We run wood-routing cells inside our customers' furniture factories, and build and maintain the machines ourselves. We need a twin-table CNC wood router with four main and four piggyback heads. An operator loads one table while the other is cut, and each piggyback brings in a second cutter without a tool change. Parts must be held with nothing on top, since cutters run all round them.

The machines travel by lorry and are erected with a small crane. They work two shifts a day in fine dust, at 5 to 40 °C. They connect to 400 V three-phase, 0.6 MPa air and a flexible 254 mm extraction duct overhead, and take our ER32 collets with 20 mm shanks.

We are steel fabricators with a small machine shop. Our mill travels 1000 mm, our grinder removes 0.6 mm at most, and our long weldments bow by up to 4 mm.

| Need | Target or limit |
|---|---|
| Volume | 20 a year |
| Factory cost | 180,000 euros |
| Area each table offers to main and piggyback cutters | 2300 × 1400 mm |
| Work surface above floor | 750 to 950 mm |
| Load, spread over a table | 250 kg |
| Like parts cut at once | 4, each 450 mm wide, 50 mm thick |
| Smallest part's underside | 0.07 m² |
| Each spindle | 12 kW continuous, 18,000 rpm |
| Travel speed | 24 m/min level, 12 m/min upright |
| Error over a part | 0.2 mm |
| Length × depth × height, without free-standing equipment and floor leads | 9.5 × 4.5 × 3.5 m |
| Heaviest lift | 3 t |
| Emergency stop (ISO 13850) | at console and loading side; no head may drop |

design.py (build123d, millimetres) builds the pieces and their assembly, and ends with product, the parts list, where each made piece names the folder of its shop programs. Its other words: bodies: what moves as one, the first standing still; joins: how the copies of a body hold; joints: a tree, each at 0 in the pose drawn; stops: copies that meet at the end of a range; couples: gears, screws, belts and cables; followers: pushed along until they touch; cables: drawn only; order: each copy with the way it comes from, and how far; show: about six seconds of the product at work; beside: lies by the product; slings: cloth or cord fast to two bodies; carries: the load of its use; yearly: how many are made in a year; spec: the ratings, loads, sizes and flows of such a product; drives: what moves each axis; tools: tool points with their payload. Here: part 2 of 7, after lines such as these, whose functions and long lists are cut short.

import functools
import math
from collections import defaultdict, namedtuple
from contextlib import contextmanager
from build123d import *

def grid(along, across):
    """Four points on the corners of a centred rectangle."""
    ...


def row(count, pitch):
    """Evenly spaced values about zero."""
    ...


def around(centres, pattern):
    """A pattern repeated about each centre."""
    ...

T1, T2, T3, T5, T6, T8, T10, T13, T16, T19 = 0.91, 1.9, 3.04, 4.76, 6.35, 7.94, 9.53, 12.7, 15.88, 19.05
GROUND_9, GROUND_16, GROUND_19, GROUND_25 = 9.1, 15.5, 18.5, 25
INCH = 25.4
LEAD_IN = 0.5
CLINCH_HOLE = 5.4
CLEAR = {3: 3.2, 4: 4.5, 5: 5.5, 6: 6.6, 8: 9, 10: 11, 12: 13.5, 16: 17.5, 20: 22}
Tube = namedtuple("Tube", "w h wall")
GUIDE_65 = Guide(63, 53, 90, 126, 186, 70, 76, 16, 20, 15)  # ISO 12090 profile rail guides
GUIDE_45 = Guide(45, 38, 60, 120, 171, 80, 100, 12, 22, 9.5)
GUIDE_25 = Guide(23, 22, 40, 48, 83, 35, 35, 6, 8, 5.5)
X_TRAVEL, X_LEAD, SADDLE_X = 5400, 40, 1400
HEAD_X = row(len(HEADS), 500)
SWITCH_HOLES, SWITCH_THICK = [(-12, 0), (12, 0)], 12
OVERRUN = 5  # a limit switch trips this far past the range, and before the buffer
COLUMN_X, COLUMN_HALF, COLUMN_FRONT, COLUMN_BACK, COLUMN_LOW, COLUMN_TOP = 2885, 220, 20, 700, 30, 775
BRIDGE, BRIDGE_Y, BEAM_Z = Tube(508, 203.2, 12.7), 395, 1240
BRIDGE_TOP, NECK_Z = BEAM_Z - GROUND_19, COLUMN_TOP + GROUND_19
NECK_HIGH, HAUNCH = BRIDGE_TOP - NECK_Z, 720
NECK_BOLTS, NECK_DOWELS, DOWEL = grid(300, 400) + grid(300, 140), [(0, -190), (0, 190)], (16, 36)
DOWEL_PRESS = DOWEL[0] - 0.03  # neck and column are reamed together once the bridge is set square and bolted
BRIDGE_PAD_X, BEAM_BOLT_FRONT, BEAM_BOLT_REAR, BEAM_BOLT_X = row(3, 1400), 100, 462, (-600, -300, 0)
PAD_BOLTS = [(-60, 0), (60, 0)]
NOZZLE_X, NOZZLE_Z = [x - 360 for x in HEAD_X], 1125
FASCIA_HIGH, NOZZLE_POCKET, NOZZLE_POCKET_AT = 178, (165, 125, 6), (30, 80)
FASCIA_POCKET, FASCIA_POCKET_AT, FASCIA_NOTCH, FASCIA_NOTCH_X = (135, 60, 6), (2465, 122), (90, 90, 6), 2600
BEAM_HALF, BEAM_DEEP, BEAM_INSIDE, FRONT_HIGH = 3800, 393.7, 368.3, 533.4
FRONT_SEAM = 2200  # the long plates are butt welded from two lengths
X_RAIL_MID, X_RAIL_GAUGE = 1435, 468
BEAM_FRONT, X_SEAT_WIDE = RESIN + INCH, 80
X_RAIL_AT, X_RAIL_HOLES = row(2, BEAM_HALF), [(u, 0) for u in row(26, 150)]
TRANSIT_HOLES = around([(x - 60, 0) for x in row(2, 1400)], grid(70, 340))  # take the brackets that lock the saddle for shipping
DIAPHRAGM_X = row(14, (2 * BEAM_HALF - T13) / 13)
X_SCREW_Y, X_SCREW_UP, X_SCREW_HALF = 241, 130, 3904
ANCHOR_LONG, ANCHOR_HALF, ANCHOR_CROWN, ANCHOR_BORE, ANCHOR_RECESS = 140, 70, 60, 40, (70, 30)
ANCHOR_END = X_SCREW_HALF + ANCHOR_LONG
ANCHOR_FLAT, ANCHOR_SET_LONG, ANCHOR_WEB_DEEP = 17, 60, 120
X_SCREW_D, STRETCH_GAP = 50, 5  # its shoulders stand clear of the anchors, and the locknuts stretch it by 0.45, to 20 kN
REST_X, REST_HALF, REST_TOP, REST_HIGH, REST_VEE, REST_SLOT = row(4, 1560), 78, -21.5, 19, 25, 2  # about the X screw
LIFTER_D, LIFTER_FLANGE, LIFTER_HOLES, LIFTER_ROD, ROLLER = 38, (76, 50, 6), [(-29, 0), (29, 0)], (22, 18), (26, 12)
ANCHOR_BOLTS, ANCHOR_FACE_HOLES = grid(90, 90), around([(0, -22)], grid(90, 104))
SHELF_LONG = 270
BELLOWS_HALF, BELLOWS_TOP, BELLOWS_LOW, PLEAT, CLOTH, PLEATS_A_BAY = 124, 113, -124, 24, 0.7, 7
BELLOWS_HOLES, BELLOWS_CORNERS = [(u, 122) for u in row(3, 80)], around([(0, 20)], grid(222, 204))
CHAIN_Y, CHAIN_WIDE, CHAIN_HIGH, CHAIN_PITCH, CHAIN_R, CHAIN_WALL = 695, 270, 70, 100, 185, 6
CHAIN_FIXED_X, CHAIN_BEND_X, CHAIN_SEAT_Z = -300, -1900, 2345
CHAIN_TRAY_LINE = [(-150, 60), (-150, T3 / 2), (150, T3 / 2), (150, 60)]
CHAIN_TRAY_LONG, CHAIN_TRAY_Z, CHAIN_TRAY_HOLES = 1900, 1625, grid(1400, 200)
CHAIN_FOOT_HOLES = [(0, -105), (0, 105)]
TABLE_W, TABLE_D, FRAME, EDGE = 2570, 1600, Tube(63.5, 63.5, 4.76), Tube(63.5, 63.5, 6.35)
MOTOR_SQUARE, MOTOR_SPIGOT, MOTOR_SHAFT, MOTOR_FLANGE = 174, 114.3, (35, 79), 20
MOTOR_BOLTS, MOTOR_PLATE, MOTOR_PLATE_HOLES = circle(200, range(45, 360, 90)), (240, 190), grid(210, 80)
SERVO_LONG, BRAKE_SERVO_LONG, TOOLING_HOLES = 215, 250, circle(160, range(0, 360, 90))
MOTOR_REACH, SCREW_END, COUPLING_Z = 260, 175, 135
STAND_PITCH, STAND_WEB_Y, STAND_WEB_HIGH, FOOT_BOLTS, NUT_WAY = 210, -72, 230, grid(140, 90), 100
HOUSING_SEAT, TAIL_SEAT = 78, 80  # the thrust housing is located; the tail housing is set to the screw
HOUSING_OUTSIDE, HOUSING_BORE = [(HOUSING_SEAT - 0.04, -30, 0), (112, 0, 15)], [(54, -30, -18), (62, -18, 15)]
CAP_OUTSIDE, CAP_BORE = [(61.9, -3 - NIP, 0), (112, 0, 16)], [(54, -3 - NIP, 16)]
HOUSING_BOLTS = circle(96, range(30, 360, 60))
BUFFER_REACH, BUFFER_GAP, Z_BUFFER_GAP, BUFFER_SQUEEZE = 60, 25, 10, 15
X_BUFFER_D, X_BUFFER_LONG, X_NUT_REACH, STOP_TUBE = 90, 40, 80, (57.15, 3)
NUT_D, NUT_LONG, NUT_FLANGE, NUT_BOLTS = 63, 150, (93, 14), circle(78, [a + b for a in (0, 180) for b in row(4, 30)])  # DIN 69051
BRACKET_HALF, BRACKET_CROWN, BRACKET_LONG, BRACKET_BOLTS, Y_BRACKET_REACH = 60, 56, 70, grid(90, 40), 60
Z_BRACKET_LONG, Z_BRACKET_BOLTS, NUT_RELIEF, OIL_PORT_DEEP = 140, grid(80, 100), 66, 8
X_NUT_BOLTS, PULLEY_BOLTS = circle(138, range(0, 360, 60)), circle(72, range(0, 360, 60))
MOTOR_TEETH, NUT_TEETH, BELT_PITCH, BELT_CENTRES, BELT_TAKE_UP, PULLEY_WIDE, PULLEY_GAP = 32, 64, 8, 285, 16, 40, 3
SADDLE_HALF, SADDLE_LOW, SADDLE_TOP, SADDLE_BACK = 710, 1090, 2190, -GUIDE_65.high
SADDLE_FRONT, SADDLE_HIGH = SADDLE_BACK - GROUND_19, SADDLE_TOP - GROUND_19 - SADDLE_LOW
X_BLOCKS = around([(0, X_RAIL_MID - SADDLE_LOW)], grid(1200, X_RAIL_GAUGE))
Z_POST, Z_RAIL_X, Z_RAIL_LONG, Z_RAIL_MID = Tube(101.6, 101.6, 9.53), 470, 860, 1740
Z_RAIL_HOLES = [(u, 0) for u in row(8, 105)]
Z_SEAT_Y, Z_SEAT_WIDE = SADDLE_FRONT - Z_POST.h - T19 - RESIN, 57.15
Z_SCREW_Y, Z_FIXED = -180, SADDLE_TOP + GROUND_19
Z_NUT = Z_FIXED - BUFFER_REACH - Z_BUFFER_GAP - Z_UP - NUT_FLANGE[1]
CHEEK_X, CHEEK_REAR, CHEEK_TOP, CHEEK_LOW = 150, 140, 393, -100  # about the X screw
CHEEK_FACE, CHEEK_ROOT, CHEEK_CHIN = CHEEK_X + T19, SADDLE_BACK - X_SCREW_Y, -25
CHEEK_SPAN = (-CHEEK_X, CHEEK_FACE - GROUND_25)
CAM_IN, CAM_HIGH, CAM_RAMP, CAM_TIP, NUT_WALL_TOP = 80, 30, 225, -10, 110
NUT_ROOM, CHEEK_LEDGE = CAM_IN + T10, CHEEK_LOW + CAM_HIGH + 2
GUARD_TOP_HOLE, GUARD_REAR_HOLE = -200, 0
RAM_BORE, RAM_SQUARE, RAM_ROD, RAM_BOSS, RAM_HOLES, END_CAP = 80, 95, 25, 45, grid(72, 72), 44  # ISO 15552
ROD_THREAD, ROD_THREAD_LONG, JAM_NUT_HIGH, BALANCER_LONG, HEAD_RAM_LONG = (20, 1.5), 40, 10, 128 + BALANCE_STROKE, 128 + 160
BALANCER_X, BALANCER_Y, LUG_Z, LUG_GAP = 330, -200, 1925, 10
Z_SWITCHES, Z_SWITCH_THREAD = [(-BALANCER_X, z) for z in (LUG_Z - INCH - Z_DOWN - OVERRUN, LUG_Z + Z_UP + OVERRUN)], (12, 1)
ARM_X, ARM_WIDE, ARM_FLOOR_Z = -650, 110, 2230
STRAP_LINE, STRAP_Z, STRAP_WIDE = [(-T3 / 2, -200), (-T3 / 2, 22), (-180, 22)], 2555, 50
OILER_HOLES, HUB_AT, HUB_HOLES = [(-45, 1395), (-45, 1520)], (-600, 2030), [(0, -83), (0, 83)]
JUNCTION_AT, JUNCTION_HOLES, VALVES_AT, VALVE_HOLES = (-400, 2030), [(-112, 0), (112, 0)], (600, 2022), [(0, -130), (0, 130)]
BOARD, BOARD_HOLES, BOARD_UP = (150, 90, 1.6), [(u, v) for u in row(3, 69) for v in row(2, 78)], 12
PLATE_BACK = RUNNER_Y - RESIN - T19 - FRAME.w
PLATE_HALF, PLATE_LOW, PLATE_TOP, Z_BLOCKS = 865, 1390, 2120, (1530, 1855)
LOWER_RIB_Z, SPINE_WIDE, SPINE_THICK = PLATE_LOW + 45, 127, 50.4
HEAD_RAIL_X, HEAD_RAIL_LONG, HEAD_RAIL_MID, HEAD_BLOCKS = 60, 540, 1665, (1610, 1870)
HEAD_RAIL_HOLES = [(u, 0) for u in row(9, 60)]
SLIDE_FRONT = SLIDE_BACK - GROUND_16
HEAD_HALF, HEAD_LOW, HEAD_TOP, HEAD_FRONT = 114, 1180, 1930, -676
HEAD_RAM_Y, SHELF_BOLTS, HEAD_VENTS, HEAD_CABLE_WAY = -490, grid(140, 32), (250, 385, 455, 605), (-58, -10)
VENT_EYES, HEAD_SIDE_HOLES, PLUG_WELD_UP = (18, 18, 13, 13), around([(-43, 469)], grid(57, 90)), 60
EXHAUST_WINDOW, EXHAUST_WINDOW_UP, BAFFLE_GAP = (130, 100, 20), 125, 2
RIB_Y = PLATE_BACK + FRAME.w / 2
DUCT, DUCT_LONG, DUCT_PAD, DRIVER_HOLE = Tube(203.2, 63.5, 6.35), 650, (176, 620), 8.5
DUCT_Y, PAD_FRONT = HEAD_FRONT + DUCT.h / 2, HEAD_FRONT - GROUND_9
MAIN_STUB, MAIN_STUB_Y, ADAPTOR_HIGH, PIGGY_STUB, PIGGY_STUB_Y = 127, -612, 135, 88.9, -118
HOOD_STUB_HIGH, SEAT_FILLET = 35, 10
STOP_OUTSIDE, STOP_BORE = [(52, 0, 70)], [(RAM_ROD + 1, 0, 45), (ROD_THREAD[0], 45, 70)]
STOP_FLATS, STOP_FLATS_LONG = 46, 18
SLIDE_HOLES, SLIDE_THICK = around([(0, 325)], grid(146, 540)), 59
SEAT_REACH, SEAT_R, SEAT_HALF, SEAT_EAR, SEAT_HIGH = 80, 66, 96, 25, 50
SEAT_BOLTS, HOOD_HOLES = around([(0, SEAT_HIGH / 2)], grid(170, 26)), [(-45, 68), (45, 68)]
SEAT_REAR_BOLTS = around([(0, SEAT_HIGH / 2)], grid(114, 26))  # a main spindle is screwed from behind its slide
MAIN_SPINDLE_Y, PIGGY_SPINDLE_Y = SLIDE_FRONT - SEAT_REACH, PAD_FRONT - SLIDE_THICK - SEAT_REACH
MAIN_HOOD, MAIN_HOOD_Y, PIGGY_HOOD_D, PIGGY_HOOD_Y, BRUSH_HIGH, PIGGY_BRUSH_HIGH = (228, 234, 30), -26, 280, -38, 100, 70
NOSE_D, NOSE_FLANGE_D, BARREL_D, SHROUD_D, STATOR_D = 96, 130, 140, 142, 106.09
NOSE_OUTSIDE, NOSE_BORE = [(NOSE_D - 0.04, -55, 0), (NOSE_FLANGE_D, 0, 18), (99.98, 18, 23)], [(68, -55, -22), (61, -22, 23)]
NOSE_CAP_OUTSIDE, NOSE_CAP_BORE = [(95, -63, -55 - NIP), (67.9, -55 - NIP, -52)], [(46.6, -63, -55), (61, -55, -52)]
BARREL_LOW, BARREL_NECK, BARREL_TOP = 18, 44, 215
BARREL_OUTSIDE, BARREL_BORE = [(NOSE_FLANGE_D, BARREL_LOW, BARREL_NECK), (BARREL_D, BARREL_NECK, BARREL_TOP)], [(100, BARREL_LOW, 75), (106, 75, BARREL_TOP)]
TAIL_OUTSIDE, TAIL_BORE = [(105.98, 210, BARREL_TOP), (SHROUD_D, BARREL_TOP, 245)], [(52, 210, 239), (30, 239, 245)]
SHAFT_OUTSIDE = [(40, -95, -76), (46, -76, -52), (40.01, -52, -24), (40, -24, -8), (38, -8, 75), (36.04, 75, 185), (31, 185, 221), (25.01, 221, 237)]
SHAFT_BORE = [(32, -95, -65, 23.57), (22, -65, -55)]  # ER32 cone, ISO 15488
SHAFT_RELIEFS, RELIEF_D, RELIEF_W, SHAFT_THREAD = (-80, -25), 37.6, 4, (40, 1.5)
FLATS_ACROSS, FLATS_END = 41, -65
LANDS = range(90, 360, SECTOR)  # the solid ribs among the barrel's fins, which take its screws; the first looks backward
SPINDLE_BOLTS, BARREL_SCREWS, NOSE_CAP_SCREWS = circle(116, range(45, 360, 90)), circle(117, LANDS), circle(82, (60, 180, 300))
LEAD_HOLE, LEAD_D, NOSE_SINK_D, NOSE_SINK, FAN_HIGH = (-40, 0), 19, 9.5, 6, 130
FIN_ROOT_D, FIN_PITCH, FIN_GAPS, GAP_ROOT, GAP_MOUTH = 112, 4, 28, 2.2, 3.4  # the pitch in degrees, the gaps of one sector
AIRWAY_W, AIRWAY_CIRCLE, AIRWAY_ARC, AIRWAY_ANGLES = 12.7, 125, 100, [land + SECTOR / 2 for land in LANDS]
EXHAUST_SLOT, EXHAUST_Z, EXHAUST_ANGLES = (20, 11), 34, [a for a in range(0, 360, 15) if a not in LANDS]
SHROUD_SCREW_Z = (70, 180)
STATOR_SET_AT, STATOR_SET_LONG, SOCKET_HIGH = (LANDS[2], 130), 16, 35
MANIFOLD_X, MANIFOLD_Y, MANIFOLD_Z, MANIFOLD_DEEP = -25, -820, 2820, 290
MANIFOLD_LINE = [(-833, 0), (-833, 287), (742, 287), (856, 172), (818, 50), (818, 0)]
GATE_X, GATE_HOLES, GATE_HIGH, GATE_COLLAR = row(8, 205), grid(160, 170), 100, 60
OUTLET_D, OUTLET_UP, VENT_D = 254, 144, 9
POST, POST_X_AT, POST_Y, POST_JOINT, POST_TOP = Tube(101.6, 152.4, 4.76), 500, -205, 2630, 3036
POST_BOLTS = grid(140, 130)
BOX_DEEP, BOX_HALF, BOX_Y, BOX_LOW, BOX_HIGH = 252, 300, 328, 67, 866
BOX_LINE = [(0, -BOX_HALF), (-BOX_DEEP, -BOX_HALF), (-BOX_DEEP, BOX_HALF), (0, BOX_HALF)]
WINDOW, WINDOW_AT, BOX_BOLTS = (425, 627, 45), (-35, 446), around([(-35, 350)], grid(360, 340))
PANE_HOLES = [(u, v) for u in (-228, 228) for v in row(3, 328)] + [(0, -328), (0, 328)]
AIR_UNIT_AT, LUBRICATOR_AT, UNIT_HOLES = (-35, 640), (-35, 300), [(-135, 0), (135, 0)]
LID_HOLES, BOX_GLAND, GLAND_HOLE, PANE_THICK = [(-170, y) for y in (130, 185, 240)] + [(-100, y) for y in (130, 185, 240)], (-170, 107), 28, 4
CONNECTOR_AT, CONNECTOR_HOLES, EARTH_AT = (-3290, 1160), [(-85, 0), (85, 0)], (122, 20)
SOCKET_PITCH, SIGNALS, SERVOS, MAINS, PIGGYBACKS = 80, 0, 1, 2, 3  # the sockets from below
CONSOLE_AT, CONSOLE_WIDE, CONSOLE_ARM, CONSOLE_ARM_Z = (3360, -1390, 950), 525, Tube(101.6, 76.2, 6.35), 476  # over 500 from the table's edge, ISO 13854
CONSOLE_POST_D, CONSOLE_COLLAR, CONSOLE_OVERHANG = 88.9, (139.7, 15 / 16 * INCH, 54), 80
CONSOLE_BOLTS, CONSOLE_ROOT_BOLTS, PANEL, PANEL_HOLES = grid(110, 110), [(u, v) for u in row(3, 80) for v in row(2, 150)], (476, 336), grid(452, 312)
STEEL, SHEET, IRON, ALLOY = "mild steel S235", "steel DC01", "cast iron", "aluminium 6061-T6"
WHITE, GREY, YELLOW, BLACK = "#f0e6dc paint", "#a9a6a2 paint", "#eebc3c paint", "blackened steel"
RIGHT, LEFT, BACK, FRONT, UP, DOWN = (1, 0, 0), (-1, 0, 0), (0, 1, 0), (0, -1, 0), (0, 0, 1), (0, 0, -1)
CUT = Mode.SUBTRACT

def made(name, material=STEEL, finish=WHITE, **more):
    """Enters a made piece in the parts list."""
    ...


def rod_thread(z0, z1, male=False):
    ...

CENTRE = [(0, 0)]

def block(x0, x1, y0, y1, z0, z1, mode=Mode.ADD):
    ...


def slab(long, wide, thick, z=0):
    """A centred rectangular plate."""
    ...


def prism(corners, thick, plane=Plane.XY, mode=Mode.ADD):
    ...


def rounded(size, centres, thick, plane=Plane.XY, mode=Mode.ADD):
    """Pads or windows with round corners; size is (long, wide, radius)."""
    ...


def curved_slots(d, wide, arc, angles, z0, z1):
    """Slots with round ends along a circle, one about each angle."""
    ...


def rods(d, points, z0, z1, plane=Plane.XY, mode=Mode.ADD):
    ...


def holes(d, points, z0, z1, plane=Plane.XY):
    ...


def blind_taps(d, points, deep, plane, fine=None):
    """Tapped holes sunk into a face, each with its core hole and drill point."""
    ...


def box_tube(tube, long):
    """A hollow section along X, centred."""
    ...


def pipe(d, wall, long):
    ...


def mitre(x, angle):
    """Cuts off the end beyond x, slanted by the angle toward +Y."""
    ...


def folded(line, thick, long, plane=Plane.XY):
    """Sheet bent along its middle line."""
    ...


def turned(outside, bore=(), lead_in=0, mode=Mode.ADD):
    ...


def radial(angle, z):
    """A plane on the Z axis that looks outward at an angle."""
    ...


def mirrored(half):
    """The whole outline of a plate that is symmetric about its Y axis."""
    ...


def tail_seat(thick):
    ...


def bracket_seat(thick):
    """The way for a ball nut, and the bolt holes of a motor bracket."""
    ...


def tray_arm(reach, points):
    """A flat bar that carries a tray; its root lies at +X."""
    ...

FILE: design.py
# ================================================================ screw drives
def nut_bracket(reach, long, d, bolts, tapped):
    """Bored for a DIN 69051 ball nut, with its foot at -Y."""
    with BuildPart() as p:
        block(-BRACKET_HALF, BRACKET_HALF, -reach, BRACKET_CROWN, -long, 0)
        holes(NUT_D, CENTRE, -long, 0)
        chamfer(p.edges().filter_by(GeomType.CIRCLE).sort_by(Axis.Z)[-1], LEAD_IN)
        blind_taps(8, NUT_BOLTS, 20, Plane.XY)
        blind_taps(d, around([(0, -long / 2)], bolts), tapped, Plane.XZ.offset(reach))
    return p.part


@made("Y nut bracket", IRON, BLACK)
def make_y_nut_bracket():
    return nut_bracket(Y_BRACKET_REACH, BRACKET_LONG, 12, BRACKET_BOLTS, 25)


@made("Z nut bracket", IRON, BLACK)
def make_z_nut_bracket():
    with BuildPart() as p:
        add(nut_bracket(Z_SCREW_Y - PLATE_BACK - SPINE_THICK, Z_BRACKET_LONG, 16, Z_BRACKET_BOLTS, 35))
        holes(NUT_RELIEF, CENTRE, -Z_BRACKET_LONG, -BRACKET_LONG)
    return p.part


@made("Screw housing", IRON, BLACK)
def make_screw_housing():
    with BuildPart() as p:
        turned(HOUSING_OUTSIDE, HOUSING_BORE, LEAD_IN)  # 62 H7 for 30TAC62 or 6206
        holes(CLEAR[8], HOUSING_BOLTS, *HOUSING_OUTSIDE[1][1:])
    return p.part


@made("Bearing cap", "steel C45", BLACK)
def make_bearing_cap():
    with BuildPart() as p:
        turned(CAP_OUTSIDE, CAP_BORE, LEAD_IN)
        holes(CLEAR[8], HOUSING_BOLTS, *CAP_OUTSIDE[1][1:])
    return p.part


def register_plate(bore):
    rounded((*MOTOR_PLATE, 10), CENTRE, GROUND_19)
    turned([(bore, 0, GROUND_19 - LEAD_IN), (bore, GROUND_19 - LEAD_IN, GROUND_19, bore + 2 * LEAD_IN)], mode=CUT)


@made("Motor foot")
def make_motor_foot():  # foot, stands and plate are one bracket, whose two registers are bored in line after welding
    with BuildPart() as p:
        register_plate(HOUSING_SEAT)
        holes(8, HOUSING_BOLTS, 0, GROUND_19)
        holes(12, FOOT_BOLTS, 0, GROUND_19)
    return p.part


@made("Motor plate")
def make_motor_plate():
    with BuildPart() as p:
        register_plate(MOTOR_SPIGOT)
        holes(12, MOTOR_BOLTS, 0, GROUND_19)
        holes(CLEAR[8], TOOLING_HOLES, 0, GROUND_19)
    return p.part


@made("Slotted motor plate")
def make_slotted_motor_plate():  # slides to tension the X belt
    with BuildPart() as p:
        add(make_motor_plate())
        with BuildSketch():
            with Locations(*MOTOR_PLATE_HOLES):
                SlotCenterToCenter(BELT_TAKE_UP, CLEAR[10], rotation=90)
        extrude(amount=GROUND_19, mode=CUT)
    return p.part


@made("Screw anchor", IRON, BLACK)
def make_screw_anchor():  # holds one end of the fixed X screw
    middle = [(0, -ANCHOR_LONG / 2)]
    with BuildPart() as p:
        block(-ANCHOR_HALF, ANCHOR_HALF, -X_SCREW_UP, ANCHOR_CROWN, -ANCHOR_LONG, 0)
        holes(ANCHOR_BORE, CENTRE, -ANCHOR_LONG, 0)
        holes(ANCHOR_RECESS[0], CENTRE, -ANCHOR_RECESS[1], 0)
        chamfer(p.edges().filter_by(GeomType.CIRCLE).sort_by(Axis.Z)[0], LEAD_IN)
        blind_taps(8, ANCHOR_FACE_HOLES, 18, Plane.XY)
        blind_taps(16, around(middle, ANCHOR_BOLTS), 30, Plane.XZ.offset(X_SCREW_UP))
        holes(12, middle, -ANCHOR_CROWN, 0, Plane.XZ)
    return p.part


X_BUFFER_BACK = {name: X_TRAVEL / 2 + CHEEK_FACE + reach + BUFFER_GAP + X_BUFFER_LONG for name, reach in (("Left", 0), ("Right", X_NUT_REACH))}


@made("Buffer plate", finish=BLACK)
def make_buffer_plate():  # a washer on the X screw that backs the buffer's whole face
    with BuildPart() as p:
        rods(X_BUFFER_D, CENTRE, 0, T16)
        holes(X_SCREW_D + 1, CENTRE, 0, T16)
    return p.part


def stop_tube(name):
    """Lies round the X screw and backs a buffer against its anchor."""
    with BuildPart() as p:
        pipe(*STOP_TUBE, X_SCREW_HALF - X_BUFFER_BACK[name] - T16)
    return p.part


@made("Left stop tube", finish=BLACK)
def make_left_stop_tube():
    return stop_tube("Left")


@made("Right stop tube", finish=BLACK)
def make_right_stop_tube():
    return stop_tube("Right")


REST_LOW, ROLLER_AT = REST_TOP - REST_HIGH, REST_TOP - REST_HIGH / 2
REST_SCREW_AT, REST_SINK_D, ROLLER_THREAD = REST_LOW + 6, 11, (10, 1)


@made("Screw rest", finish=BLACK)
def make_screw_rest():  # a vee that carries the X screw, and ducks under the saddle
    apex, slot = -X_SCREW_D / 2 / math.cos(math.radians(REST_VEE)), LIFTER_ROD[1] / 2 + 0.2
    mouth = (REST_TOP - apex) / math.tan(math.radians(REST_VEE))
    with BuildPart() as p:
        block(-REST_HALF, REST_HALF, REST_LOW, REST_TOP, 0, T19)
        prism([(0, apex), (mouth, REST_TOP), (-mouth, REST_TOP)], T19, mode=CUT)
        block(-slot, slot, REST_LOW, REST_LOW + REST_SLOT, 0, T19, CUT)
        holes(CLEAR[6], [(0, T19 / 2)], 0, -REST_LOW, Plane.XZ)
        holes(REST_SINK_D, [(0, T19 / 2)], 0, -REST_SCREW_AT, Plane.XZ)
        for side in (-1, 1):
            blind_taps(ROLLER_THREAD[0], CENTRE, 25, Plane((side * REST_HALF, ROLLER_AT, T19 / 2), z_dir=(side, 0, 0)), ROLLER_THREAD[1])
    return p.part


# ================================================================ bridge and beam
@made("Bridge tube")
def make_bridge_tube():
    nozzles = [(x, NOZZLE_Z - BRIDGE_TOP + BRIDGE.h / 2) for x in NOZZLE_X]
    with BuildPart() as p:
        box_tube(BRIDGE, 2 * (COLUMN_X - COLUMN_HALF))
        holes(12, nozzles, 0, BRIDGE.w, Plane.XZ)
    return p.part


def fascia(side):  # the bridge's pockets are windows in a plate on the tube's front, and so are shallow
    with BuildPart() as p:
        block(0, side * (COLUMN_X - COLUMN_HALF), 0, FASCIA_HIGH, 0, T5)
        rounded(NOZZLE_POCKET, around([(x, 0) for x in NOZZLE_X if x * side > 0], [NOZZLE_POCKET_AT]), T5, mode=CUT)
        rounded(FASCIA_POCKET, [(side * FASCIA_POCKET_AT[0], FASCIA_POCKET_AT[1])], T5, mode=CUT)
        rounded(FASCIA_NOTCH, [(side * FASCIA_NOTCH_X, 0)], T5, mode=CUT)
    return p.part


@made("Near fascia")
def make_near_fascia():
    return fascia(-1)


@made("Far fascia")
def make_far_fascia():
    return fascia(1)


@made("Bridge pad")
def make_bridge_pad():
    with BuildPart() as p:
        block(-100, 100, -280, 40, 0, GROUND_19)
        holes(16, PAD_BOLTS, 0, GROUND_19)
    return p.part


@made("Neck face")
def make_neck_face():
    with BuildPart() as p:
        prism([(-COLUMN_HALF, 0), (COLUMN_HALF, 0), (COLUMN_HALF, NECK_HIGH), (-HAUNCH, NECK_HIGH), (-HAUNCH, 360), (-COLUMN_HALF, 236)], T16)
        rounded((76, 84, 10), [(x, 58) for x in row(2, 290)], T16, mode=CUT)
        rounded((70, 64, 10), [(x, 332) for x in row(3, 160)], T16, mode=CUT)
    return p.part


@made("Neck side")
def make_neck_side():
    with BuildPart() as p:
        block(T16 - BRIDGE.w / 2, BRIDGE.w / 2 - T16, 0, NECK_HIGH, 0, T16)
    return p.part


@made("Neck foot")
def make_neck_foot():
    with BuildPart() as p:
        slab(2 * COLUMN_HALF, BRIDGE.w, GROUND_19)
        holes(CLEAR[20], NECK_BOLTS, 0, GROUND_19)
        holes(DOWEL_PRESS, NECK_DOWELS, 0, GROUND_19)
        holes(150, CENTRE, 0, GROUND_19)
    return p.part


@made("Neck cap")
def make_neck_cap():
    with BuildPart() as p:
        block(-HAUNCH, COLUMN_HALF, BEAM_BOLT_FRONT - 30 - BRIDGE_Y, BRIDGE.w / 2, 0, GROUND_19)
        holes(CLEAR[16], [(x, BEAM_BOLT_FRONT - BRIDGE_Y) for x in BEAM_BOLT_X], 0, GROUND_19)
        holes(16, [(x, BEAM_BOLT_REAR - BRIDGE_Y) for x in BEAM_BOLT_X], 0, GROUND_19)
        holes(44, NECK_BOLTS + NECK_DOWELS, 0, GROUND_19)  # a driver reaches the bolts in the foot
    return p.part


def beam_front(x0, x1):
    """A length of the front plate, which carries both X rails."""
    bolts = around([(x, v) for x in X_RAIL_AT for v in row(2, X_RAIL_GAUGE)], X_RAIL_HOLES)
    with BuildPart() as p:
        block(0, x1 - x0, -FRONT_HIGH / 2, FRONT_HIGH / 2, 0, INCH)
        holes(CLEAR[16], [(x - x0, v) for x, v in bolts if x0 < x < x1], 0, INCH)
    return p.part


@made("Beam front long")
def make_beam_front_long():
    with BuildPart() as p:
        add(beam_front(-BEAM_HALF, FRONT_SEAM))
        blind_taps(10, TRANSIT_HOLES, 13, Plane((BEAM_HALF, 0, INCH)))
    return p.part


@made("Beam front short")
def make_beam_front_short():
    return beam_front(FRONT_SEAM, BEAM_HALF)


NECK_BOLT_X = [COLUMN_X - x for x in BEAM_BOLT_X]
REAR_BOLT_X = NECK_BOLT_X + [x + u for x in BRIDGE_PAD_X for u, _ in PAD_BOLTS if x + u > 0]


@made("Beam floor")
def make_beam_floor():
    with BuildPart() as p:
        block(0, BEAM_HALF, 0, BEAM_DEEP, 0, T16)
        holes(16, [(x, BEAM_BOLT_FRONT - BEAM_FRONT) for x in NECK_BOLT_X], 0, T16)
    return p.part


@made("Beam lug")
def make_beam_lug():
    with BuildPart() as p:
        block(-40, 40, BEAM_FRONT + BEAM_DEEP - BEAM_BOLT_REAR, 33, 0, T19)
        holes(CLEAR[16], CENTRE, 0, T19)
    return p.part


X_SWITCH = (X_TRAVEL / 2 + CHEEK_FACE + OVERRUN, X_SCREW_Y - BEAM_FRONT)


@made("Beam roof")
def make_beam_roof():
    with BuildPart() as p:
        block(0, BEAM_HALF, 0, BEAM_DEEP, 0, T13)
        holes(4, around([X_SWITCH], SWITCH_HOLES), 0, T13)
        lifters = [(x, X_SWITCH[1]) for x in REST_X if x > 0]
        holes(LIFTER_D + 2, lifters, 0, T13)
        holes(6, around(lifters, LIFTER_HOLES), 0, T13)
    return p.part


@made("Switch pad")
def make_switch_pad():  # brings a limit switch within 6 of the passing nut box
    with BuildPart() as p:
        rounded((44, 30, 2), CENTRE, T13)
        holes(CLEAR[4], SWITCH_HOLES, 0, T13)
    return p.part


@made("Beam back")
def make_beam_back():
    with BuildPart() as p:
        block(0, BEAM_HALF, 0, BEAM_INSIDE, 0, T13)
    return p.part


@made("Beam diaphragm")
def make_beam_diaphragm():
    with BuildPart() as p:
        slab(BEAM_DEEP - T13, BEAM_INSIDE, T13)
        holes(90, [(u, 0) for u in row(2, 164)], 0, T13)
    return p.part


@made("Beam shelf")
def make_beam_shelf():
    with BuildPart() as p:
        block(0, SHELF_LONG, -BELLOWS_HALF, BELLOWS_HALF, 0, GROUND_19)
        holes(CLEAR[16], around([(ANCHOR_END - ANCHOR_LONG / 2 - BEAM_HALF, 0)], ANCHOR_BOLTS), 0, GROUND_19)
    return p.part


@made("Shelf gusset")
def make_shelf_gusset():
    with BuildPart() as p:
        prism([(0, 0), (0, -92), (SHELF_LONG - 30, -8), (SHELF_LONG - 30, 0)], T13)
    return p.part


@made("Anchor web")
def make_anchor_web():  # carries a shelf gusset's push on to the next diaphragm
    with BuildPart() as p:
        block(0, DIAPHRAGM_X[1] - DIAPHRAGM_X[0] - T13, -ANCHOR_WEB_DEEP, 0, 0, T13)
    return p.part


@made("Bellows end plate")
def make_bellows_end_plate():
    with BuildPart() as p:
        rounded((2 * BELLOWS_HALF, 260, 4), [(0, 2)], T6)
        holes(CLEAR[8], ANCHOR_FACE_HOLES, 0, T6)
        holes(CLEAR[6], BELLOWS_CORNERS, 0, T6)
    return p.part


@made("Chain tray", SHEET)
def make_chain_tray():
    fixings = around([(CHAIN_TRAY_LONG / 2, 0)], CHAIN_TRAY_HOLES) + around([(CHAIN_TRAY_LONG + CHAIN_FIXED_X, 0)], CHAIN_FOOT_HOLES)
    with BuildPart() as p:
        folded(CHAIN_TRAY_LINE, T3, CHAIN_TRAY_LONG)
        holes(CLEAR[6], [(v, u) for u, v in fixings], -T3, 0, Plane.XZ)
    return p.part


@made("Chain tray arm")
def make_chain_tray_arm():
    return tray_arm(CHAIN_Y - BEAM_FRONT - BEAM_DEEP, [(v, 0) for _, v in CHAIN_TRAY_HOLES[:2]])


# ================================================================ saddle
X_BLOCK_HOLES = around(X_BLOCKS, grid(GUIDE_65.along, GUIDE_65.across))


@made("Saddle plate")
def make_saddle_plate():
    fixings = around([JUNCTION_AT], JUNCTION_HOLES) + around([VALVES_AT], VALVE_HOLES) + around([HUB_AT], HUB_HOLES)
    with BuildPart() as p:
        block(-SADDLE_HALF, SADDLE_HALF, 0, SADDLE_HIGH, 0, GROUND_19)
        holes(CLEAR[16], X_BLOCK_HOLES, 0, GROUND_19)
        holes(6, around([(0, -SADDLE_LOW)], fixings), 0, GROUND_19)
        holes(Z_SWITCH_THREAD[0], around([(0, -SADDLE_LOW)], Z_SWITCHES), 0, GROUND_19)
        rounded((640, 190, 50), [(0, 185)], GROUND_19, mode=CUT)
    return p.part


@made("Saddle side")
def make_saddle_side():
    corners = [(-10, 1280), (-10, 1620), (-62, 1630), (-62, 1740), (SADDLE_BACK, 1790), (SADDLE_BACK, SADDLE_TOP), (-240, SADDLE_TOP), (-240, 1280)]
    with BuildPart() as p:
        prism(around([(0, -SADDLE_LOW)], corners), T16)
        holes(6, around([(0, -SADDLE_LOW)], OILER_HOLES), 0, T16)
        rounded((50, 110, 20), [(-165, 365)], T16, mode=CUT)
        rounded((76, 50, 10), [(-155, 235), (-155, 510)], T16, mode=CUT)
    return p.part


@made("Saddle top")
def make_saddle_top():
    rams = [(x, BALANCER_Y - Z_SCREW_Y) for x in (-BALANCER_X, BALANCER_X)]
    with BuildPart() as p:
        block(-SADDLE_HALF, SADDLE_HALF, -108, 100, 0, GROUND_19)
        bracket_seat(GROUND_19)
        holes(RAM_BOSS + 1, rams, 0, GROUND_19)
        holes(CLEAR[10], around(rams, RAM_HOLES), 0, GROUND_19)
    return p.part


@made("Drip plate", finish="#b5703c paint")
def make_drip_plate():
    with BuildPart() as p:
        rounded((2 * SADDLE_HALF + 30, 270, 12), CENTRE, T10)
    return p.part


@made("Z rail post")
def make_z_rail_post():
    with BuildPart() as p:
        box_tube(Z_POST, SADDLE_HIGH)
        holes(7, CENTRE, -Z_POST.w, Z_POST.w, Plane.XZ)  # weld vent
    return p.part


@made("Z rail seat")
def make_z_rail_seat():
    with BuildPart() as p:
        slab(Z_RAIL_LONG, Z_SEAT_WIDE, T19)
        holes(12, Z_RAIL_HOLES, 0, T19)
    return p.part


@made("Tail shelf")
def make_tail_shelf():
    half = Z_RAIL_X - Z_POST.w / 2
    with BuildPart() as p:
        prism(mirrored([(100, -75), (half, -10), (half, SADDLE_FRONT - Z_SCREW_Y)]), GROUND_19)
        tail_seat(GROUND_19)
    return p.part


@made("Motor stand")
def make_motor_stand():
    with BuildPart() as p:
        slab(INCH, 177.8, MOTOR_REACH - GROUND_19)
    return p.part


@made("Motor stand web")
def make_motor_stand_web():
    with BuildPart() as p:
        slab(STAND_PITCH - INCH, STAND_WEB_HIGH, T10)
    return p.part


def cheek(thick):
    """A side of the box that reaches from the saddle over the top rail, about the X screw."""
    middle = thick - T19 / 2
    with BuildPart() as p:
        prism([(CHEEK_ROOT, CHEEK_CHIN), (-170, CHEEK_CHIN), (-CHEEK_REAR, CHEEK_LEDGE), (CHEEK_REAR, CHEEK_LEDGE),
               (CHEEK_REAR, CHEEK_TOP - 6), (CHEEK_REAR - 6, CHEEK_TOP), (CHEEK_ROOT, CHEEK_TOP)], thick)
        block(-CAM_IN, CAM_IN, CHEEK_LOW, CHEEK_LEDGE, 0, thick)
        holes(6, BELLOWS_HOLES, 0, thick)
        blind_taps(5, CENTRE, 12, Plane((GUARD_TOP_HOLE, CHEEK_TOP, middle), z_dir=BACK))
        blind_taps(5, CENTRE, 12, Plane((CHEEK_REAR, GUARD_REAR_HOLE, middle), z_dir=RIGHT))
    return p.part


@made("Plain cheek")
def make_plain_cheek():
    with BuildPart() as p:
        add(cheek(T19))
        holes(66, CENTRE, 0, T19)  # a new belt passes beside the screw, and a finger doesn't
    return p.part


@made("Drive cheek")
def make_drive_cheek():  # faced square to the saddle's back after welding
    with BuildPart() as p:
        add(cheek(GROUND_25))
        holes(118, CENTRE, 0, GROUND_25)
        holes(10, X_NUT_BOLTS, 0, GROUND_25)
        holes(90, [(0, BELT_CENTRES)], 0, GROUND_25)
        holes(10, around([(0, BELT_CENTRES)], MOTOR_PLATE_HOLES), 0, GROUND_25)
    return p.part


@made("Cheek web")
def make_cheek_web():  # two of these close the cheeks, the apron and the saddle plate into a box
    with BuildPart() as p:
        block(*CHEEK_SPAN, CHEEK_ROOT, -NUT_ROOM - T16, 0, T13)
        holes(30, [(0, (CHEEK_ROOT - NUT_ROOM) / 2)], 0, T13)  # weld vent
    return p.part


def nut_wall(top):
    with BuildPart() as p:
        block(*CHEEK_SPAN, CHEEK_LOW + 5, top, 0, T16)
    return p.part


@made("Belt apron")
def make_belt_apron():  # the nut box's front wall
    return nut_wall(CHEEK_TOP - 1)


@made("Nut box back")
def make_nut_box_back():
    return nut_wall(NUT_WALL_TOP)


@made("Nut box floor")
def make_nut_box_floor():
    with BuildPart() as p:
        block(*CHEEK_SPAN, -CAM_IN, CAM_IN, 0, T13)
    return p.part


@made("Rest cam")
def make_rest_cam():  # presses each screw rest down while the nut box passes
    tip = CHEEK_FACE + CAM_RAMP
    with BuildPart() as p:
        prism(mirrored([(CHEEK_FACE, CHEEK_LOW), (tip, CAM_TIP), (tip, 0), (CHEEK_FACE, 0), (CHEEK_FACE, CHEEK_LOW + CAM_HIGH)]), T10)
    return p.part


BELT_GUARD_LINE = [(CHEEK_ROOT + 14, CHEEK_TOP + T2 / 2), (CHEEK_REAR + T2 / 2, CHEEK_TOP + T2 / 2), (CHEEK_REAR + T2 / 2, CHEEK_LEDGE - 5), (NUT_ROOM + T16 + 2, CHEEK_LEDGE - 5)]


@made("Belt guard", SHEET)
def make_belt_guard():
    edges = (T19 / 2, 2 * CHEEK_FACE - T19 / 2)
    with BuildPart() as p:
        folded(BELT_GUARD_LINE, T2, 2 * CHEEK_FACE)
        holes(CLEAR[5], [(GUARD_TOP_HOLE, z) for z in edges], -CHEEK_TOP - T2, -CHEEK_TOP, Plane.XZ)
        holes(CLEAR[5], [(GUARD_REAR_HOLE, z) for z in edges], CHEEK_REAR, CHEEK_REAR + T2, Plane.YZ)
    return p.part

@made("Chain arm side")
def make_chain_arm_side():
    near, far, seat = CHAIN_Y - CHAIN_WIDE / 2 - 10, CHAIN_Y + CHAIN_WIDE / 2, CHAIN_SEAT_Z - T6 - SADDLE_TOP
    floor = ARM_FLOOR_Z - SADDLE_TOP
    with BuildPart() as p:
        prism([(-260, 0), (-80, 0), (-40, floor), (far, floor), (far, seat), (near, seat), (near, 232), (near - 110, 232), (near - 160, 192), (50, 192), (0, 150), (0, 100), (-260, 60)], T6)
    return p.part


@made("Chain arm floor")
def make_chain_arm_floor():
    with BuildPart() as p:
        block(-ARM_WIDE / 2, ARM_WIDE / 2, 0, CHAIN_Y + CHAIN_WIDE / 2, 0, T6)
    return p.part


@made("Chain seat")
def make_chain_seat():
    with BuildPart() as p:
        slab(ARM_WIDE + 2 * T6, CHAIN_WIDE, T6)
        holes(6, CHAIN_FOOT_HOLES, 0, T6)
    return p.part


@made("Loop strap", SHEET)
def make_loop_strap():  # the heads' cables are tied to it
    with BuildPart() as p:
        folded(STRAP_LINE, T3, STRAP_WIDE)
    return p.part


@made("Valve board", "FR4", "green plastic")
def make_valve_board():
    with BuildPart() as p:
        slab(*BOARD)
        holes(CLEAR[3], BOARD_HOLES, 0, BOARD[2])
    return p.part


# ================================================================ head plate and heads
HEAD_RAILS = [(x + side * HEAD_RAIL_X, HEAD_RAIL_MID - PLATE_LOW) for x in HEAD_X for side in (-1, 1)]
Z_RUNNER_HOLES = around([(0, z - PLATE_LOW) for z in Z_BLOCKS], grid(GUIDE_45.across, GUIDE_45.along))
HEAD_BLOCK_AT = [(side * HEAD_RAIL_X, z - HEAD_LOW) for side in (-1, 1) for z in HEAD_BLOCKS]
HEAD_BLOCK_HOLES = around(HEAD_BLOCK_AT, grid(GUIDE_25.across, GUIDE_25.along))
DRIVER_WAYS = [(x, z) for x, z in HEAD_BLOCK_HOLES if z < DUCT_LONG]  # through the duct to the lower blocks' screws
Z_BRACKET_HOLES = around([(0, Z_NUT - Z_BRACKET_LONG / 2 - PLATE_LOW)], Z_BRACKET_BOLTS)
RIB_LONG = 2 * PLATE_HALF - 50


@made("Head plate")
def make_head_plate():
    with BuildPart() as p:
        prism(mirrored([(PLATE_HALF, 0), (PLATE_HALF, 545), (RIB_LONG / 2, 570), (RIB_LONG / 2, PLATE_TOP - PLATE_LOW)]), GROUND_19)
        rounded((250, 520, 30), [(-500, 345), (500, 345)], GROUND_19, mode=CUT)
        holes(6, around(HEAD_RAILS, [(0, u) for u, _ in HEAD_RAIL_HOLES]), 0, GROUND_19)
        holes(CLEAR[16], Z_BRACKET_HOLES, 0, GROUND_19)
    return p.part


@made("Plate spine")
def make_plate_spine():  # takes the Z nut's moment to both ribs
    with BuildPart() as p:
        block(-SPINE_WIDE / 2, SPINE_WIDE / 2, LOWER_RIB_Z + FRAME.h / 2 - PLATE_LOW, PLATE_TOP - GROUND_25 - PLATE_LOW, 0, SPINE_THICK)
        holes(CLEAR[16], Z_BRACKET_HOLES, 0, SPINE_THICK)
    return p.part


@made("Z runner")
def make_z_runner():
    with BuildPart() as p:
        block(-69.85, 69.85, 0, PLATE_TOP - PLATE_LOW, 0, T19)
        holes(CLEAR[12], Z_RUNNER_HOLES, 0, T19)
    return p.part


@made("Plate lower rib")
def make_plate_lower_rib():
    with BuildPart() as p:
        box_tube(FRAME, RIB_LONG)
    return p.part


@made("Plate top rib")
def make_plate_top_rib():
    with BuildPart() as p:
        slab(RIB_LONG, FRAME.w, GROUND_25)
        holes(10, around([(x, 0) for x in HEAD_X], SHELF_BOLTS), 0, GROUND_25)
    return p.part


@made("Plate end")
def make_plate_end():
    with BuildPart() as p:
        block(0, 100, 0, 545, 0, T10)
    return p.part


@made("Balance lug", threads=rod_thread(-INCH, 0))
def make_balance_lug():  # its end trips the Z limit switches
    with BuildPart() as p:
        block(-38.1, 38.1, PLATE_BACK - BALANCER_Y, SADDLE_FRONT - LUG_GAP - BALANCER_Y, -INCH, 0)
        holes(ROD_THREAD[0], CENTRE, -INCH, 0)
    return p.part


@made("Cylinder shelf", finish=BLACK)
def make_cylinder_shelf():
    with BuildPart() as p:
        rounded((180, 250, 8), [(0, 48)], T16)
        holes(RAM_BOSS + 1, CENTRE, 0, T16)
        holes(CLEAR[10], RAM_HOLES, 0, T16)
        holes(CLEAR[10], around([(0, RIB_Y - HEAD_RAM_Y)], SHELF_BOLTS), 0, T16)
    return p.part


@made("Depth stop", "steel C45", "zinc steel", threads=rod_thread(*STOP_BORE[1][1:]))
def make_depth_stop():  # its skirt reaches over the plain rod, and shortens the stroke by up to 35
    d, _, high = STOP_OUTSIDE[0]
    with BuildPart() as p:
        turned(STOP_OUTSIDE, STOP_BORE, LEAD_IN)
        for side in (-1, 1):
            block(-d, d, side * STOP_FLATS / 2, side * d, high - STOP_FLATS_LONG, high, CUT)  # a spanner holds it against its jam nut
    return p.part


@made("Head slide")
def make_head_slide():
    with BuildPart() as p:
        block(-HEAD_HALF, HEAD_HALF, 0, HEAD_TOP - HEAD_LOW, 0, GROUND_16)
        holes(CLEAR[6], HEAD_BLOCK_HOLES, 0, GROUND_16)
        holes(CLEAR[10], SEAT_REAR_BOLTS, 0, GROUND_16)
        rounded(EXHAUST_WINDOW, [(0, EXHAUST_WINDOW_UP)], GROUND_16, mode=CUT)  # the spindle's warm air leaves backward
    return p.part


@made("Head side")
def make_head_side():
    deep = HEAD_FRONT - SLIDE_FRONT
    with BuildPart() as p:
        prism([(0, 0), (0, HEAD_TOP - HEAD_LOW), (-80, HEAD_TOP - HEAD_LOW), (deep, 700), (deep, 0)], T6)
        holes(22, [(DUCT_Y - SLIDE_FRONT, PLUG_WELD_UP)], 0, T6)  # plug weld
        holes(CLEAR[6], HEAD_SIDE_HOLES, 0, T6)
        rounded((120, 9, 4), [(-82, z) for z in HEAD_VENTS], T6, mode=CUT)
        for d, z in zip(VENT_EYES, HEAD_VENTS):
            holes(d, [(-24, z)], 0, T6)
    return p.part


@made("Head lid", threads=rod_thread(0, INCH))
def make_head_lid():
    with BuildPart() as p:
        block(-DUCT.w / 2, DUCT.w / 2, -40, SLIDE_FRONT - HEAD_RAM_Y, 0, INCH)
        holes(ROD_THREAD[0], CENTRE, 0, INCH)
        rounded((30, 80, 14), [(HEAD_CABLE_WAY[0], HEAD_CABLE_WAY[1] - 25)], INCH, mode=CUT)  # the lead and its plug are laid in from the front
    return p.part


@made("Head duct")
def make_head_duct():
    with BuildPart() as p:
        box_tube(DUCT, DUCT_LONG)
        holes(DRIVER_HOLE, [(z - DUCT_LONG / 2, x) for x, z in DRIVER_WAYS], -DUCT.h, DUCT.h)
        holes(CLEAR[8], [(z - DUCT_LONG / 2, x) for x, z in SLIDE_HOLES], 0, DUCT.h)
    return p.part


@made("Duct pad")
def make_duct_pad():  # the piggyback's seat, ground parallel to the slide's back after welding
    with BuildPart() as p:
        rounded((*DUCT_PAD, 4), [(0, DUCT_LONG / 2)], GROUND_9)
        holes(DRIVER_HOLE, DRIVER_WAYS, 0, GROUND_9)
        holes(8, SLIDE_HOLES, 0, GROUND_9)
    return p.part


@made("Air baffle", SHEET)
def make_air_baffle():  # shuts a main head between its fan's inlet and the shroud's outlets
    half = DUCT.w / 2 - BAFFLE_GAP
    with BuildPart() as p:
        block(-half, half, DUCT_Y + DUCT.h / 2 + BAFFLE_GAP - MAIN_SPINDLE_Y, SEAT_REACH - BAFFLE_GAP, 0, T2)
        curved_slots(AIRWAY_CIRCLE, AIRWAY_W, AIRWAY_ARC, AIRWAY_ANGLES, 0, T2)
        holes(CLEAR[5], BARREL_SCREWS, 0, T2)
        holes(LEAD_D + 4, [LEAD_HOLE], 0, T2)  # its edge stands back from the lead
    return p.part


@made("Duct adaptor", "PETG", "white plastic")
def make_duct_adaptor():
    stub, wall, neck = [(0, MAIN_STUB_Y - DUCT_Y)], 2.5, ADAPTOR_HIGH - 45
    spigot = (DUCT.w - 2 * DUCT.wall - 0.6, DUCT.h - 2 * DUCT.wall - 0.6, 6.5)
    throat = (spigot[0] - 2 * wall, spigot[1] - 2 * wall, 4)
    with BuildPart() as p:
        for size, d, mode in (((DUCT.w - 1, DUCT.h - 1, 12), MAIN_STUB, Mode.ADD), (throat, MAIN_STUB - 2 * wall, CUT)):
            with BuildSketch():
                RectangleRounded(*size)
            with BuildSketch(Plane.XY.offset(neck)):
                with Locations(*stub):
                    RectangleRounded(d, d, d / 2 - 1)
            loft(mode=mode)
            rounded((d, d, d / 2 - 1), stub, ADAPTOR_HIGH - neck, Plane.XY.offset(neck), mode)
        rounded(spigot, CENTRE, 25, Plane.XY.offset(-25))
        rounded(throat, CENTRE, 25, Plane.XY.offset(-25), CUT)
    return p.part


@made("Spindle seat", ALLOY)
def make_spindle_seat():
    with BuildPart() as p:
        rods(2 * SEAT_R, CENTRE, 0, SEAT_HIGH)
        block(-SEAT_R, SEAT_R, 0, SEAT_REACH, 0, SEAT_HIGH)
        block(-SEAT_HALF, SEAT_HALF, SEAT_REACH - SEAT_EAR, SEAT_REACH, 0, SEAT_HIGH)
        fillet([e for e in p.edges().filter_by(Axis.Z).group_by(Axis.Y)[-2] if abs(e.center().X) < SEAT_HALF - 1], SEAT_FILLET)
        holes(NOSE_D, CENTRE, 0, SEAT_HIGH)
        chamfer(p.faces().sort_by(Axis.Z)[-1].inner_wires()[0].edges(), LEAD_IN)
        holes(CLEAR[8], SPINDLE_BOLTS, 0, SEAT_HIGH)
        holes(CLEAR[10], SEAT_BOLTS, -SEAT_REACH, 0, Plane.XZ)
        blind_taps(10, SEAT_REAR_BOLTS, 22, Plane((0, SEAT_REACH, 0), LEFT, BACK))
        blind_taps(6, [(x, -y) for x, y in HOOD_HOLES], 14, Plane((0, 0, 0), RIGHT, DOWN))
    return p.part


def hood_openings():
    holes(NOSE_FLANGE_D + 4, CENTRE, 0, T6)
    holes(CLEAR[6], HOOD_HOLES, 0, T6)


@made("Main hood")
def make_main_hood():
    with BuildPart() as p:
        rounded(MAIN_HOOD, [(0, MAIN_HOOD_Y)], T6)
        rounded((DUCT.w - 20, DUCT.h - 14, 12), [(0, DUCT_Y - MAIN_SPINDLE_Y)], T6, mode=CUT)
        hood_openings()
    return p.part


@made("Piggyback hood")
def make_piggyback_hood():
    with BuildPart() as p:
        rods(PIGGY_HOOD_D, [(0, PIGGY_HOOD_Y)], 0, T6)
        holes(PIGGY_STUB - 6, [(0, PIGGY_STUB_Y)], 0, T6)
        hood_openings()
    return p.part


@made("Hood stub")
def make_hood_stub():
    with BuildPart() as p:
        pipe(PIGGY_STUB, 3, HOOD_STUB_HIGH)
    return p.part


# ================================================================ spindle
@made("Spindle shaft", "alloy steel 42CrMo4", "steel")
def make_spindle_shaft():
    with BuildPart() as p:
        turned(SHAFT_OUTSIDE, SHAFT_BORE, LEAD_IN)
        with BuildSketch(Plane.XZ):
            with Locations(*[(RELIEF_D / 2, z) for z in SHAFT_RELIEFS]):
                Rectangle(2, RELIEF_W, align=Align.MIN)
        revolve(axis=Axis.Z, mode=CUT)
        for side in (-1, 1):
            block(-20, 20, side * FLATS_ACROSS / 2, side * 25, SHAFT_RELIEFS[0], FLATS_END, CUT)  # a spanner holds the shaft against the collet nut
    return p.part


@made("Spindle nose", "steel C45", BLACK)
def make_spindle_nose():
    with BuildPart() as p:
        turned(NOSE_OUTSIDE, NOSE_BORE, LEAD_IN)  # 68 H6, ground, for a 7008 pair
        holes(8, SPINDLE_BOLTS, *NOSE_OUTSIDE[1][1:])
        holes(CLEAR[5], BARREL_SCREWS, *NOSE_OUTSIDE[1][1:])
        holes(NOSE_SINK_D, BARREL_SCREWS, 0, NOSE_SINK)
        blind_taps(5, NOSE_CAP_SCREWS, 11, Plane((0, 0, NOSE_OUTSIDE[0][1]), RIGHT, DOWN))
    return p.part


@made("Nose cap", "steel C45", BLACK)
def make_nose_cap():
    with BuildPart() as p:
        turned(NOSE_CAP_OUTSIDE, NOSE_CAP_BORE, LEAD_IN)  # a gap seal of 0.3 round the shaft's collar
        holes(CLEAR[5], NOSE_CAP_SCREWS, *NOSE_CAP_OUTSIDE[0][1:])
    return p.part


def fin_gaps():
    """The gaps between the barrel's tapered fins, each with a round root."""
    root, foot = FIN_ROOT_D / 2, (FIN_ROOT_D + GAP_ROOT) / 2
    flank = [(foot, GAP_ROOT / 2), (BARREL_D / 2, GAP_MOUTH / 2), (SHROUD_D / 2, GAP_MOUTH / 2)]
    with BuildSketch() as gap:
        with BuildLine():
            flanks = Polyline(*flank, *[(r, -v) for r, v in reversed(flank)])
            ThreePointArc(flanks @ 1, (root, 0), flanks @ 0)
        make_face()
    with BuildSketch() as shape:
        for angle in AIRWAY_ANGLES:
            with PolarLocations(0, FIN_GAPS, angle - (FIN_GAPS - 1) * FIN_PITCH / 2, FIN_GAPS * FIN_PITCH):
                add(gap.sketch)
    return shape.sketch


@made("Spindle barrel", "aluminium 6063-T6", "aluminium")
def make_spindle_barrel():  # a finned extrusion; the fan blows down between the fins, and the air gathers round the neck
    with BuildPart() as p:
        turned(BARREL_OUTSIDE, BARREL_BORE, LEAD_IN)
        extrude(fin_gaps(), BARREL_TOP, dir=UP, mode=CUT)
        blind_taps(5, BARREL_SCREWS, 16, Plane((0, 0, BARREL_LOW), LEFT, DOWN))
        blind_taps(5, BARREL_SCREWS, 16, Plane.XY.offset(BARREL_TOP))
        for z in SHROUD_SCREW_Z:
            blind_taps(4, CENTRE, 9, radial(LANDS[0], z).offset(BARREL_D / 2))
        holes(6, CENTRE, 0, BARREL_D, radial(*STATOR_SET_AT))
    return p.part


@made("Spindle shroud", SHEET)
def make_spindle_shroud():  # keeps the air between the fins; it leaves by the slots and under the lower edge
    with BuildPart() as p:
        turned([(SHROUD_D, BARREL_LOW, BARREL_TOP)], [(SHROUD_D - 2 * T1, BARREL_LOW, BARREL_TOP)])
        with BuildSketch(*[radial(angle, EXHAUST_Z).offset(FIN_ROOT_D / 2) for angle in EXHAUST_ANGLES]):
            SlotOverall(*EXHAUST_SLOT)
        extrude(amount=SHROUD_D / 2, mode=CUT)
        for z in SHROUD_SCREW_Z:
            holes(CLEAR[4], CENTRE, 0, SHROUD_D, radial(LANDS[0], z))
    return p.part


@made("Spindle tail", "steel C45")
def make_spindle_tail():
    with BuildPart() as p:
        turned(TAIL_OUTSIDE, TAIL_BORE, LEAD_IN)  # 52 H6, ground, in which the spring slides a 7205
        holes(CLEAR[5], BARREL_SCREWS, *TAIL_OUTSIDE[1][1:])
        curved_slots(AIRWAY_CIRCLE, AIRWAY_W, AIRWAY_ARC, AIRWAY_ANGLES, *TAIL_OUTSIDE[1][1:])
        holes(LEAD_D, [LEAD_HOLE], TAIL_OUTSIDE[0][1], TAIL_OUTSIDE[1][2])
    return p.part


# ================================================================ manifold
@made("Lower post")
def make_lower_post():
    with BuildPart() as p:
        box_tube(POST, POST_JOINT - T13 - SADDLE_TOP)
    return p.part


def post_flange(hole):
    with BuildPart() as p:
        rounded((175, 170, 6), CENTRE, T13)
        holes(hole, POST_BOLTS, 0, T13)
        holes(40, CENTRE, 0, T13)
    return p.part


@made("Lower post flange")
def make_lower_post_flange():
    return post_flange(10)


@made("Upper post flange")
def make_upper_post_flange():
    return post_flange(CLEAR[10])


def knee_tube(long):
    """One leg of the manifold's knee: mitred about x = 0, square at -long."""
    with BuildPart() as p:
        box_tube(Tube(POST.h, POST.w, POST.wall), 2 * long)
        mitre(0, 45)
    return p.part


KNEE_Z = POST_TOP - POST.h / 2


@made("Upper post")
def make_upper_post():
    return knee_tube(KNEE_Z - POST_JOINT - T13)


@made("Manifold arm")
def make_manifold_arm():
    return knee_tube(POST_Y - MANIFOLD_Y - MANIFOLD_DEEP / 2)


@made("Knee gusset")
def make_knee_gusset():
    with BuildPart() as p:
        prism([(0, 0), (-160, 0), (-160, -8), (-8, -70), (0, -70)], T6)
    return p.part


@made("Manifold front", SHEET)
def make_manifold_front():
    with BuildPart() as p:
        prism(MANIFOLD_LINE, T3)
    return p.part


@made("Manifold back", SHEET)
def make_manifold_back():
    with BuildPart() as p:
        prism(MANIFOLD_LINE, T3)
        holes(OUTLET_D - 6, [(0, OUTLET_UP)], 0, T3)
        holes(VENT_D, [(side * POST_X_AT - MANIFOLD_X, KNEE_Z - MANIFOLD_Z) for side in (-1, 1)], 0, T3)  # weld vents
    return p.part


@made("Manifold wrap", SHEET)
def make_manifold_wrap():
    with BuildPart() as p:
        folded(MANIFOLD_LINE, T3, MANIFOLD_DEEP - 2 * T3)
    return p.part


@made("Manifold floor")
def make_manifold_floor():
    with BuildPart() as p:
        block(MANIFOLD_LINE[0][0] - 2, MANIFOLD_LINE[-1][0] + 2, -MANIFOLD_DEEP / 2, MANIFOLD_DEEP / 2, 0, T6)
        holes(MAIN_STUB - 6, [(x, 0) for x in GATE_X[0::2]], 0, T6)
        holes(PIGGY_STUB - 6, [(x, 0) for x in GATE_X[1::2]], 0, T6)
        holes(6, around([(x, 0) for x in GATE_X], GATE_HOLES), 0, T6)
    return p.part


@made("Manifold outlet")
def make_manifold_outlet():  # takes the building's 254 duct
    with BuildPart() as p:
        pipe(OUTLET_D, 3, 90)
    return p.part


# ================================================================ service box, console, pendant and guards
@made("Service back")
def make_service_back():
    with BuildPart() as p:
        block(-BOX_HALF - 3, BOX_HALF + 3, -3, BOX_HIGH + 3, 0, T8)
        holes(CLEAR[8], BOX_BOLTS, 0, T8)
        holes(6, around([AIR_UNIT_AT, LUBRICATOR_AT], UNIT_HOLES), 0, T8)
    return p.part


@made("Service shell", SHEET)
def make_service_shell():
    face = Plane.YZ.offset(-BOX_DEEP - T2)
    with BuildPart() as p:
        folded(BOX_LINE, T2, BOX_HIGH)
        rounded(WINDOW, [WINDOW_AT], 2 * T2, face, CUT)
        holes(CLINCH_HOLE, around([WINDOW_AT], PANE_HOLES), 0, 2 * T2, face)
        holes(GLAND_HOLE, [BOX_GLAND], 0, BOX_HALF + T2, Plane.XZ)
    return p.part


@made("Service lid", SHEET)
def make_service_lid():
    with BuildPart() as p:
        block(-BOX_DEEP, 0, -BOX_HALF, BOX_HALF, 0, T2)
        holes(GLAND_HOLE, LID_HOLES, 0, T2)
    return p.part


@made("Service pane", "acrylic", "clear")
def make_service_pane():
    with BuildPart() as p:
        rounded((WINDOW[0] + 55, WINDOW[1] + 55, 10), CENTRE, PANE_THICK)
        holes(CLEAR[5], PANE_HOLES, 0, PANE_THICK)
    return p.part


@made("Connector plate")
def make_connector_plate():
    sockets = [(0, SOCKET_PITCH * k) for k in (SIGNALS, SERVOS, MAINS, PIGGYBACKS)]
    with BuildPart() as p:
        rounded((280, sockets[-1][1] + 90, 6), [(0, sockets[-1][1] / 2)], T13)
        holes(8, [EARTH_AT], 0, T13)
        holes(6, around(sockets, CONNECTOR_HOLES), 0, T13)
    return p.part


CONSOLE_ROOT = (COLUMN_X, COLUMN_FRONT - T13)  # on the far column
CONSOLE_REACH = math.dist(CONSOLE_ROOT, CONSOLE_AT[:2])
CONSOLE_SWING = math.degrees(math.atan2(CONSOLE_AT[0] - CONSOLE_ROOT[0], CONSOLE_ROOT[1] - CONSOLE_AT[1]))
CONSOLE_ARM_HALF = (CONSOLE_REACH + CONSOLE_OVERHANG + 100) / 2  # 100 is left for the mitre
CONSOLE_FOOT_Z = CONSOLE_ARM_Z + CONSOLE_ARM.h / 2 + T10


@made("Console root")
def make_console_root():
    with BuildPart() as p:
        rounded((200, 190, 10), CENTRE, T13)
        holes(CLEAR[8], CONSOLE_ROOT_BOLTS, 0, T13)
    return p.part


@made("Console arm")
def make_console_arm():
    with BuildPart() as p:
        box_tube(CONSOLE_ARM, 2 * CONSOLE_ARM_HALF)
        mitre(100 - CONSOLE_ARM_HALF, CONSOLE_SWING)
        holes(25, [(CONSOLE_ARM_HALF - CONSOLE_OVERHANG, 0)], -CONSOLE_ARM.h, CONSOLE_ARM.h)
    return p.part


@made("Console arm cap", SHEET)
def make_console_arm_cap():
    with BuildPart() as p:
        rounded((CONSOLE_ARM.w - 4, CONSOLE_ARM.h - 4, 11), CENTRE, T3)
    return p.part


@made("Console post")
def make_console_post():
    with BuildPart() as p:
        pipe(CONSOLE_POST_D, 4, CONSOLE_AT[2] - CONSOLE_FOOT_Z - 2 * T10)
    return p.part


@made("Console collar")
def make_console_collar():
    with BuildPart() as p:
        pipe(*CONSOLE_COLLAR)
    return p.part


def console_flange(hole):
    with BuildPart() as p:
        rounded((145, 145, 10), CENTRE, T10)
        holes(40, CENTRE, 0, T10)
        holes(hole, CONSOLE_BOLTS, 0, T10)
    return p.part


@made("Console flange")
def make_console_flange():
    return console_flange(6)


@made("Console foot")
def make_console_foot():
    return console_flange(CLEAR[6])
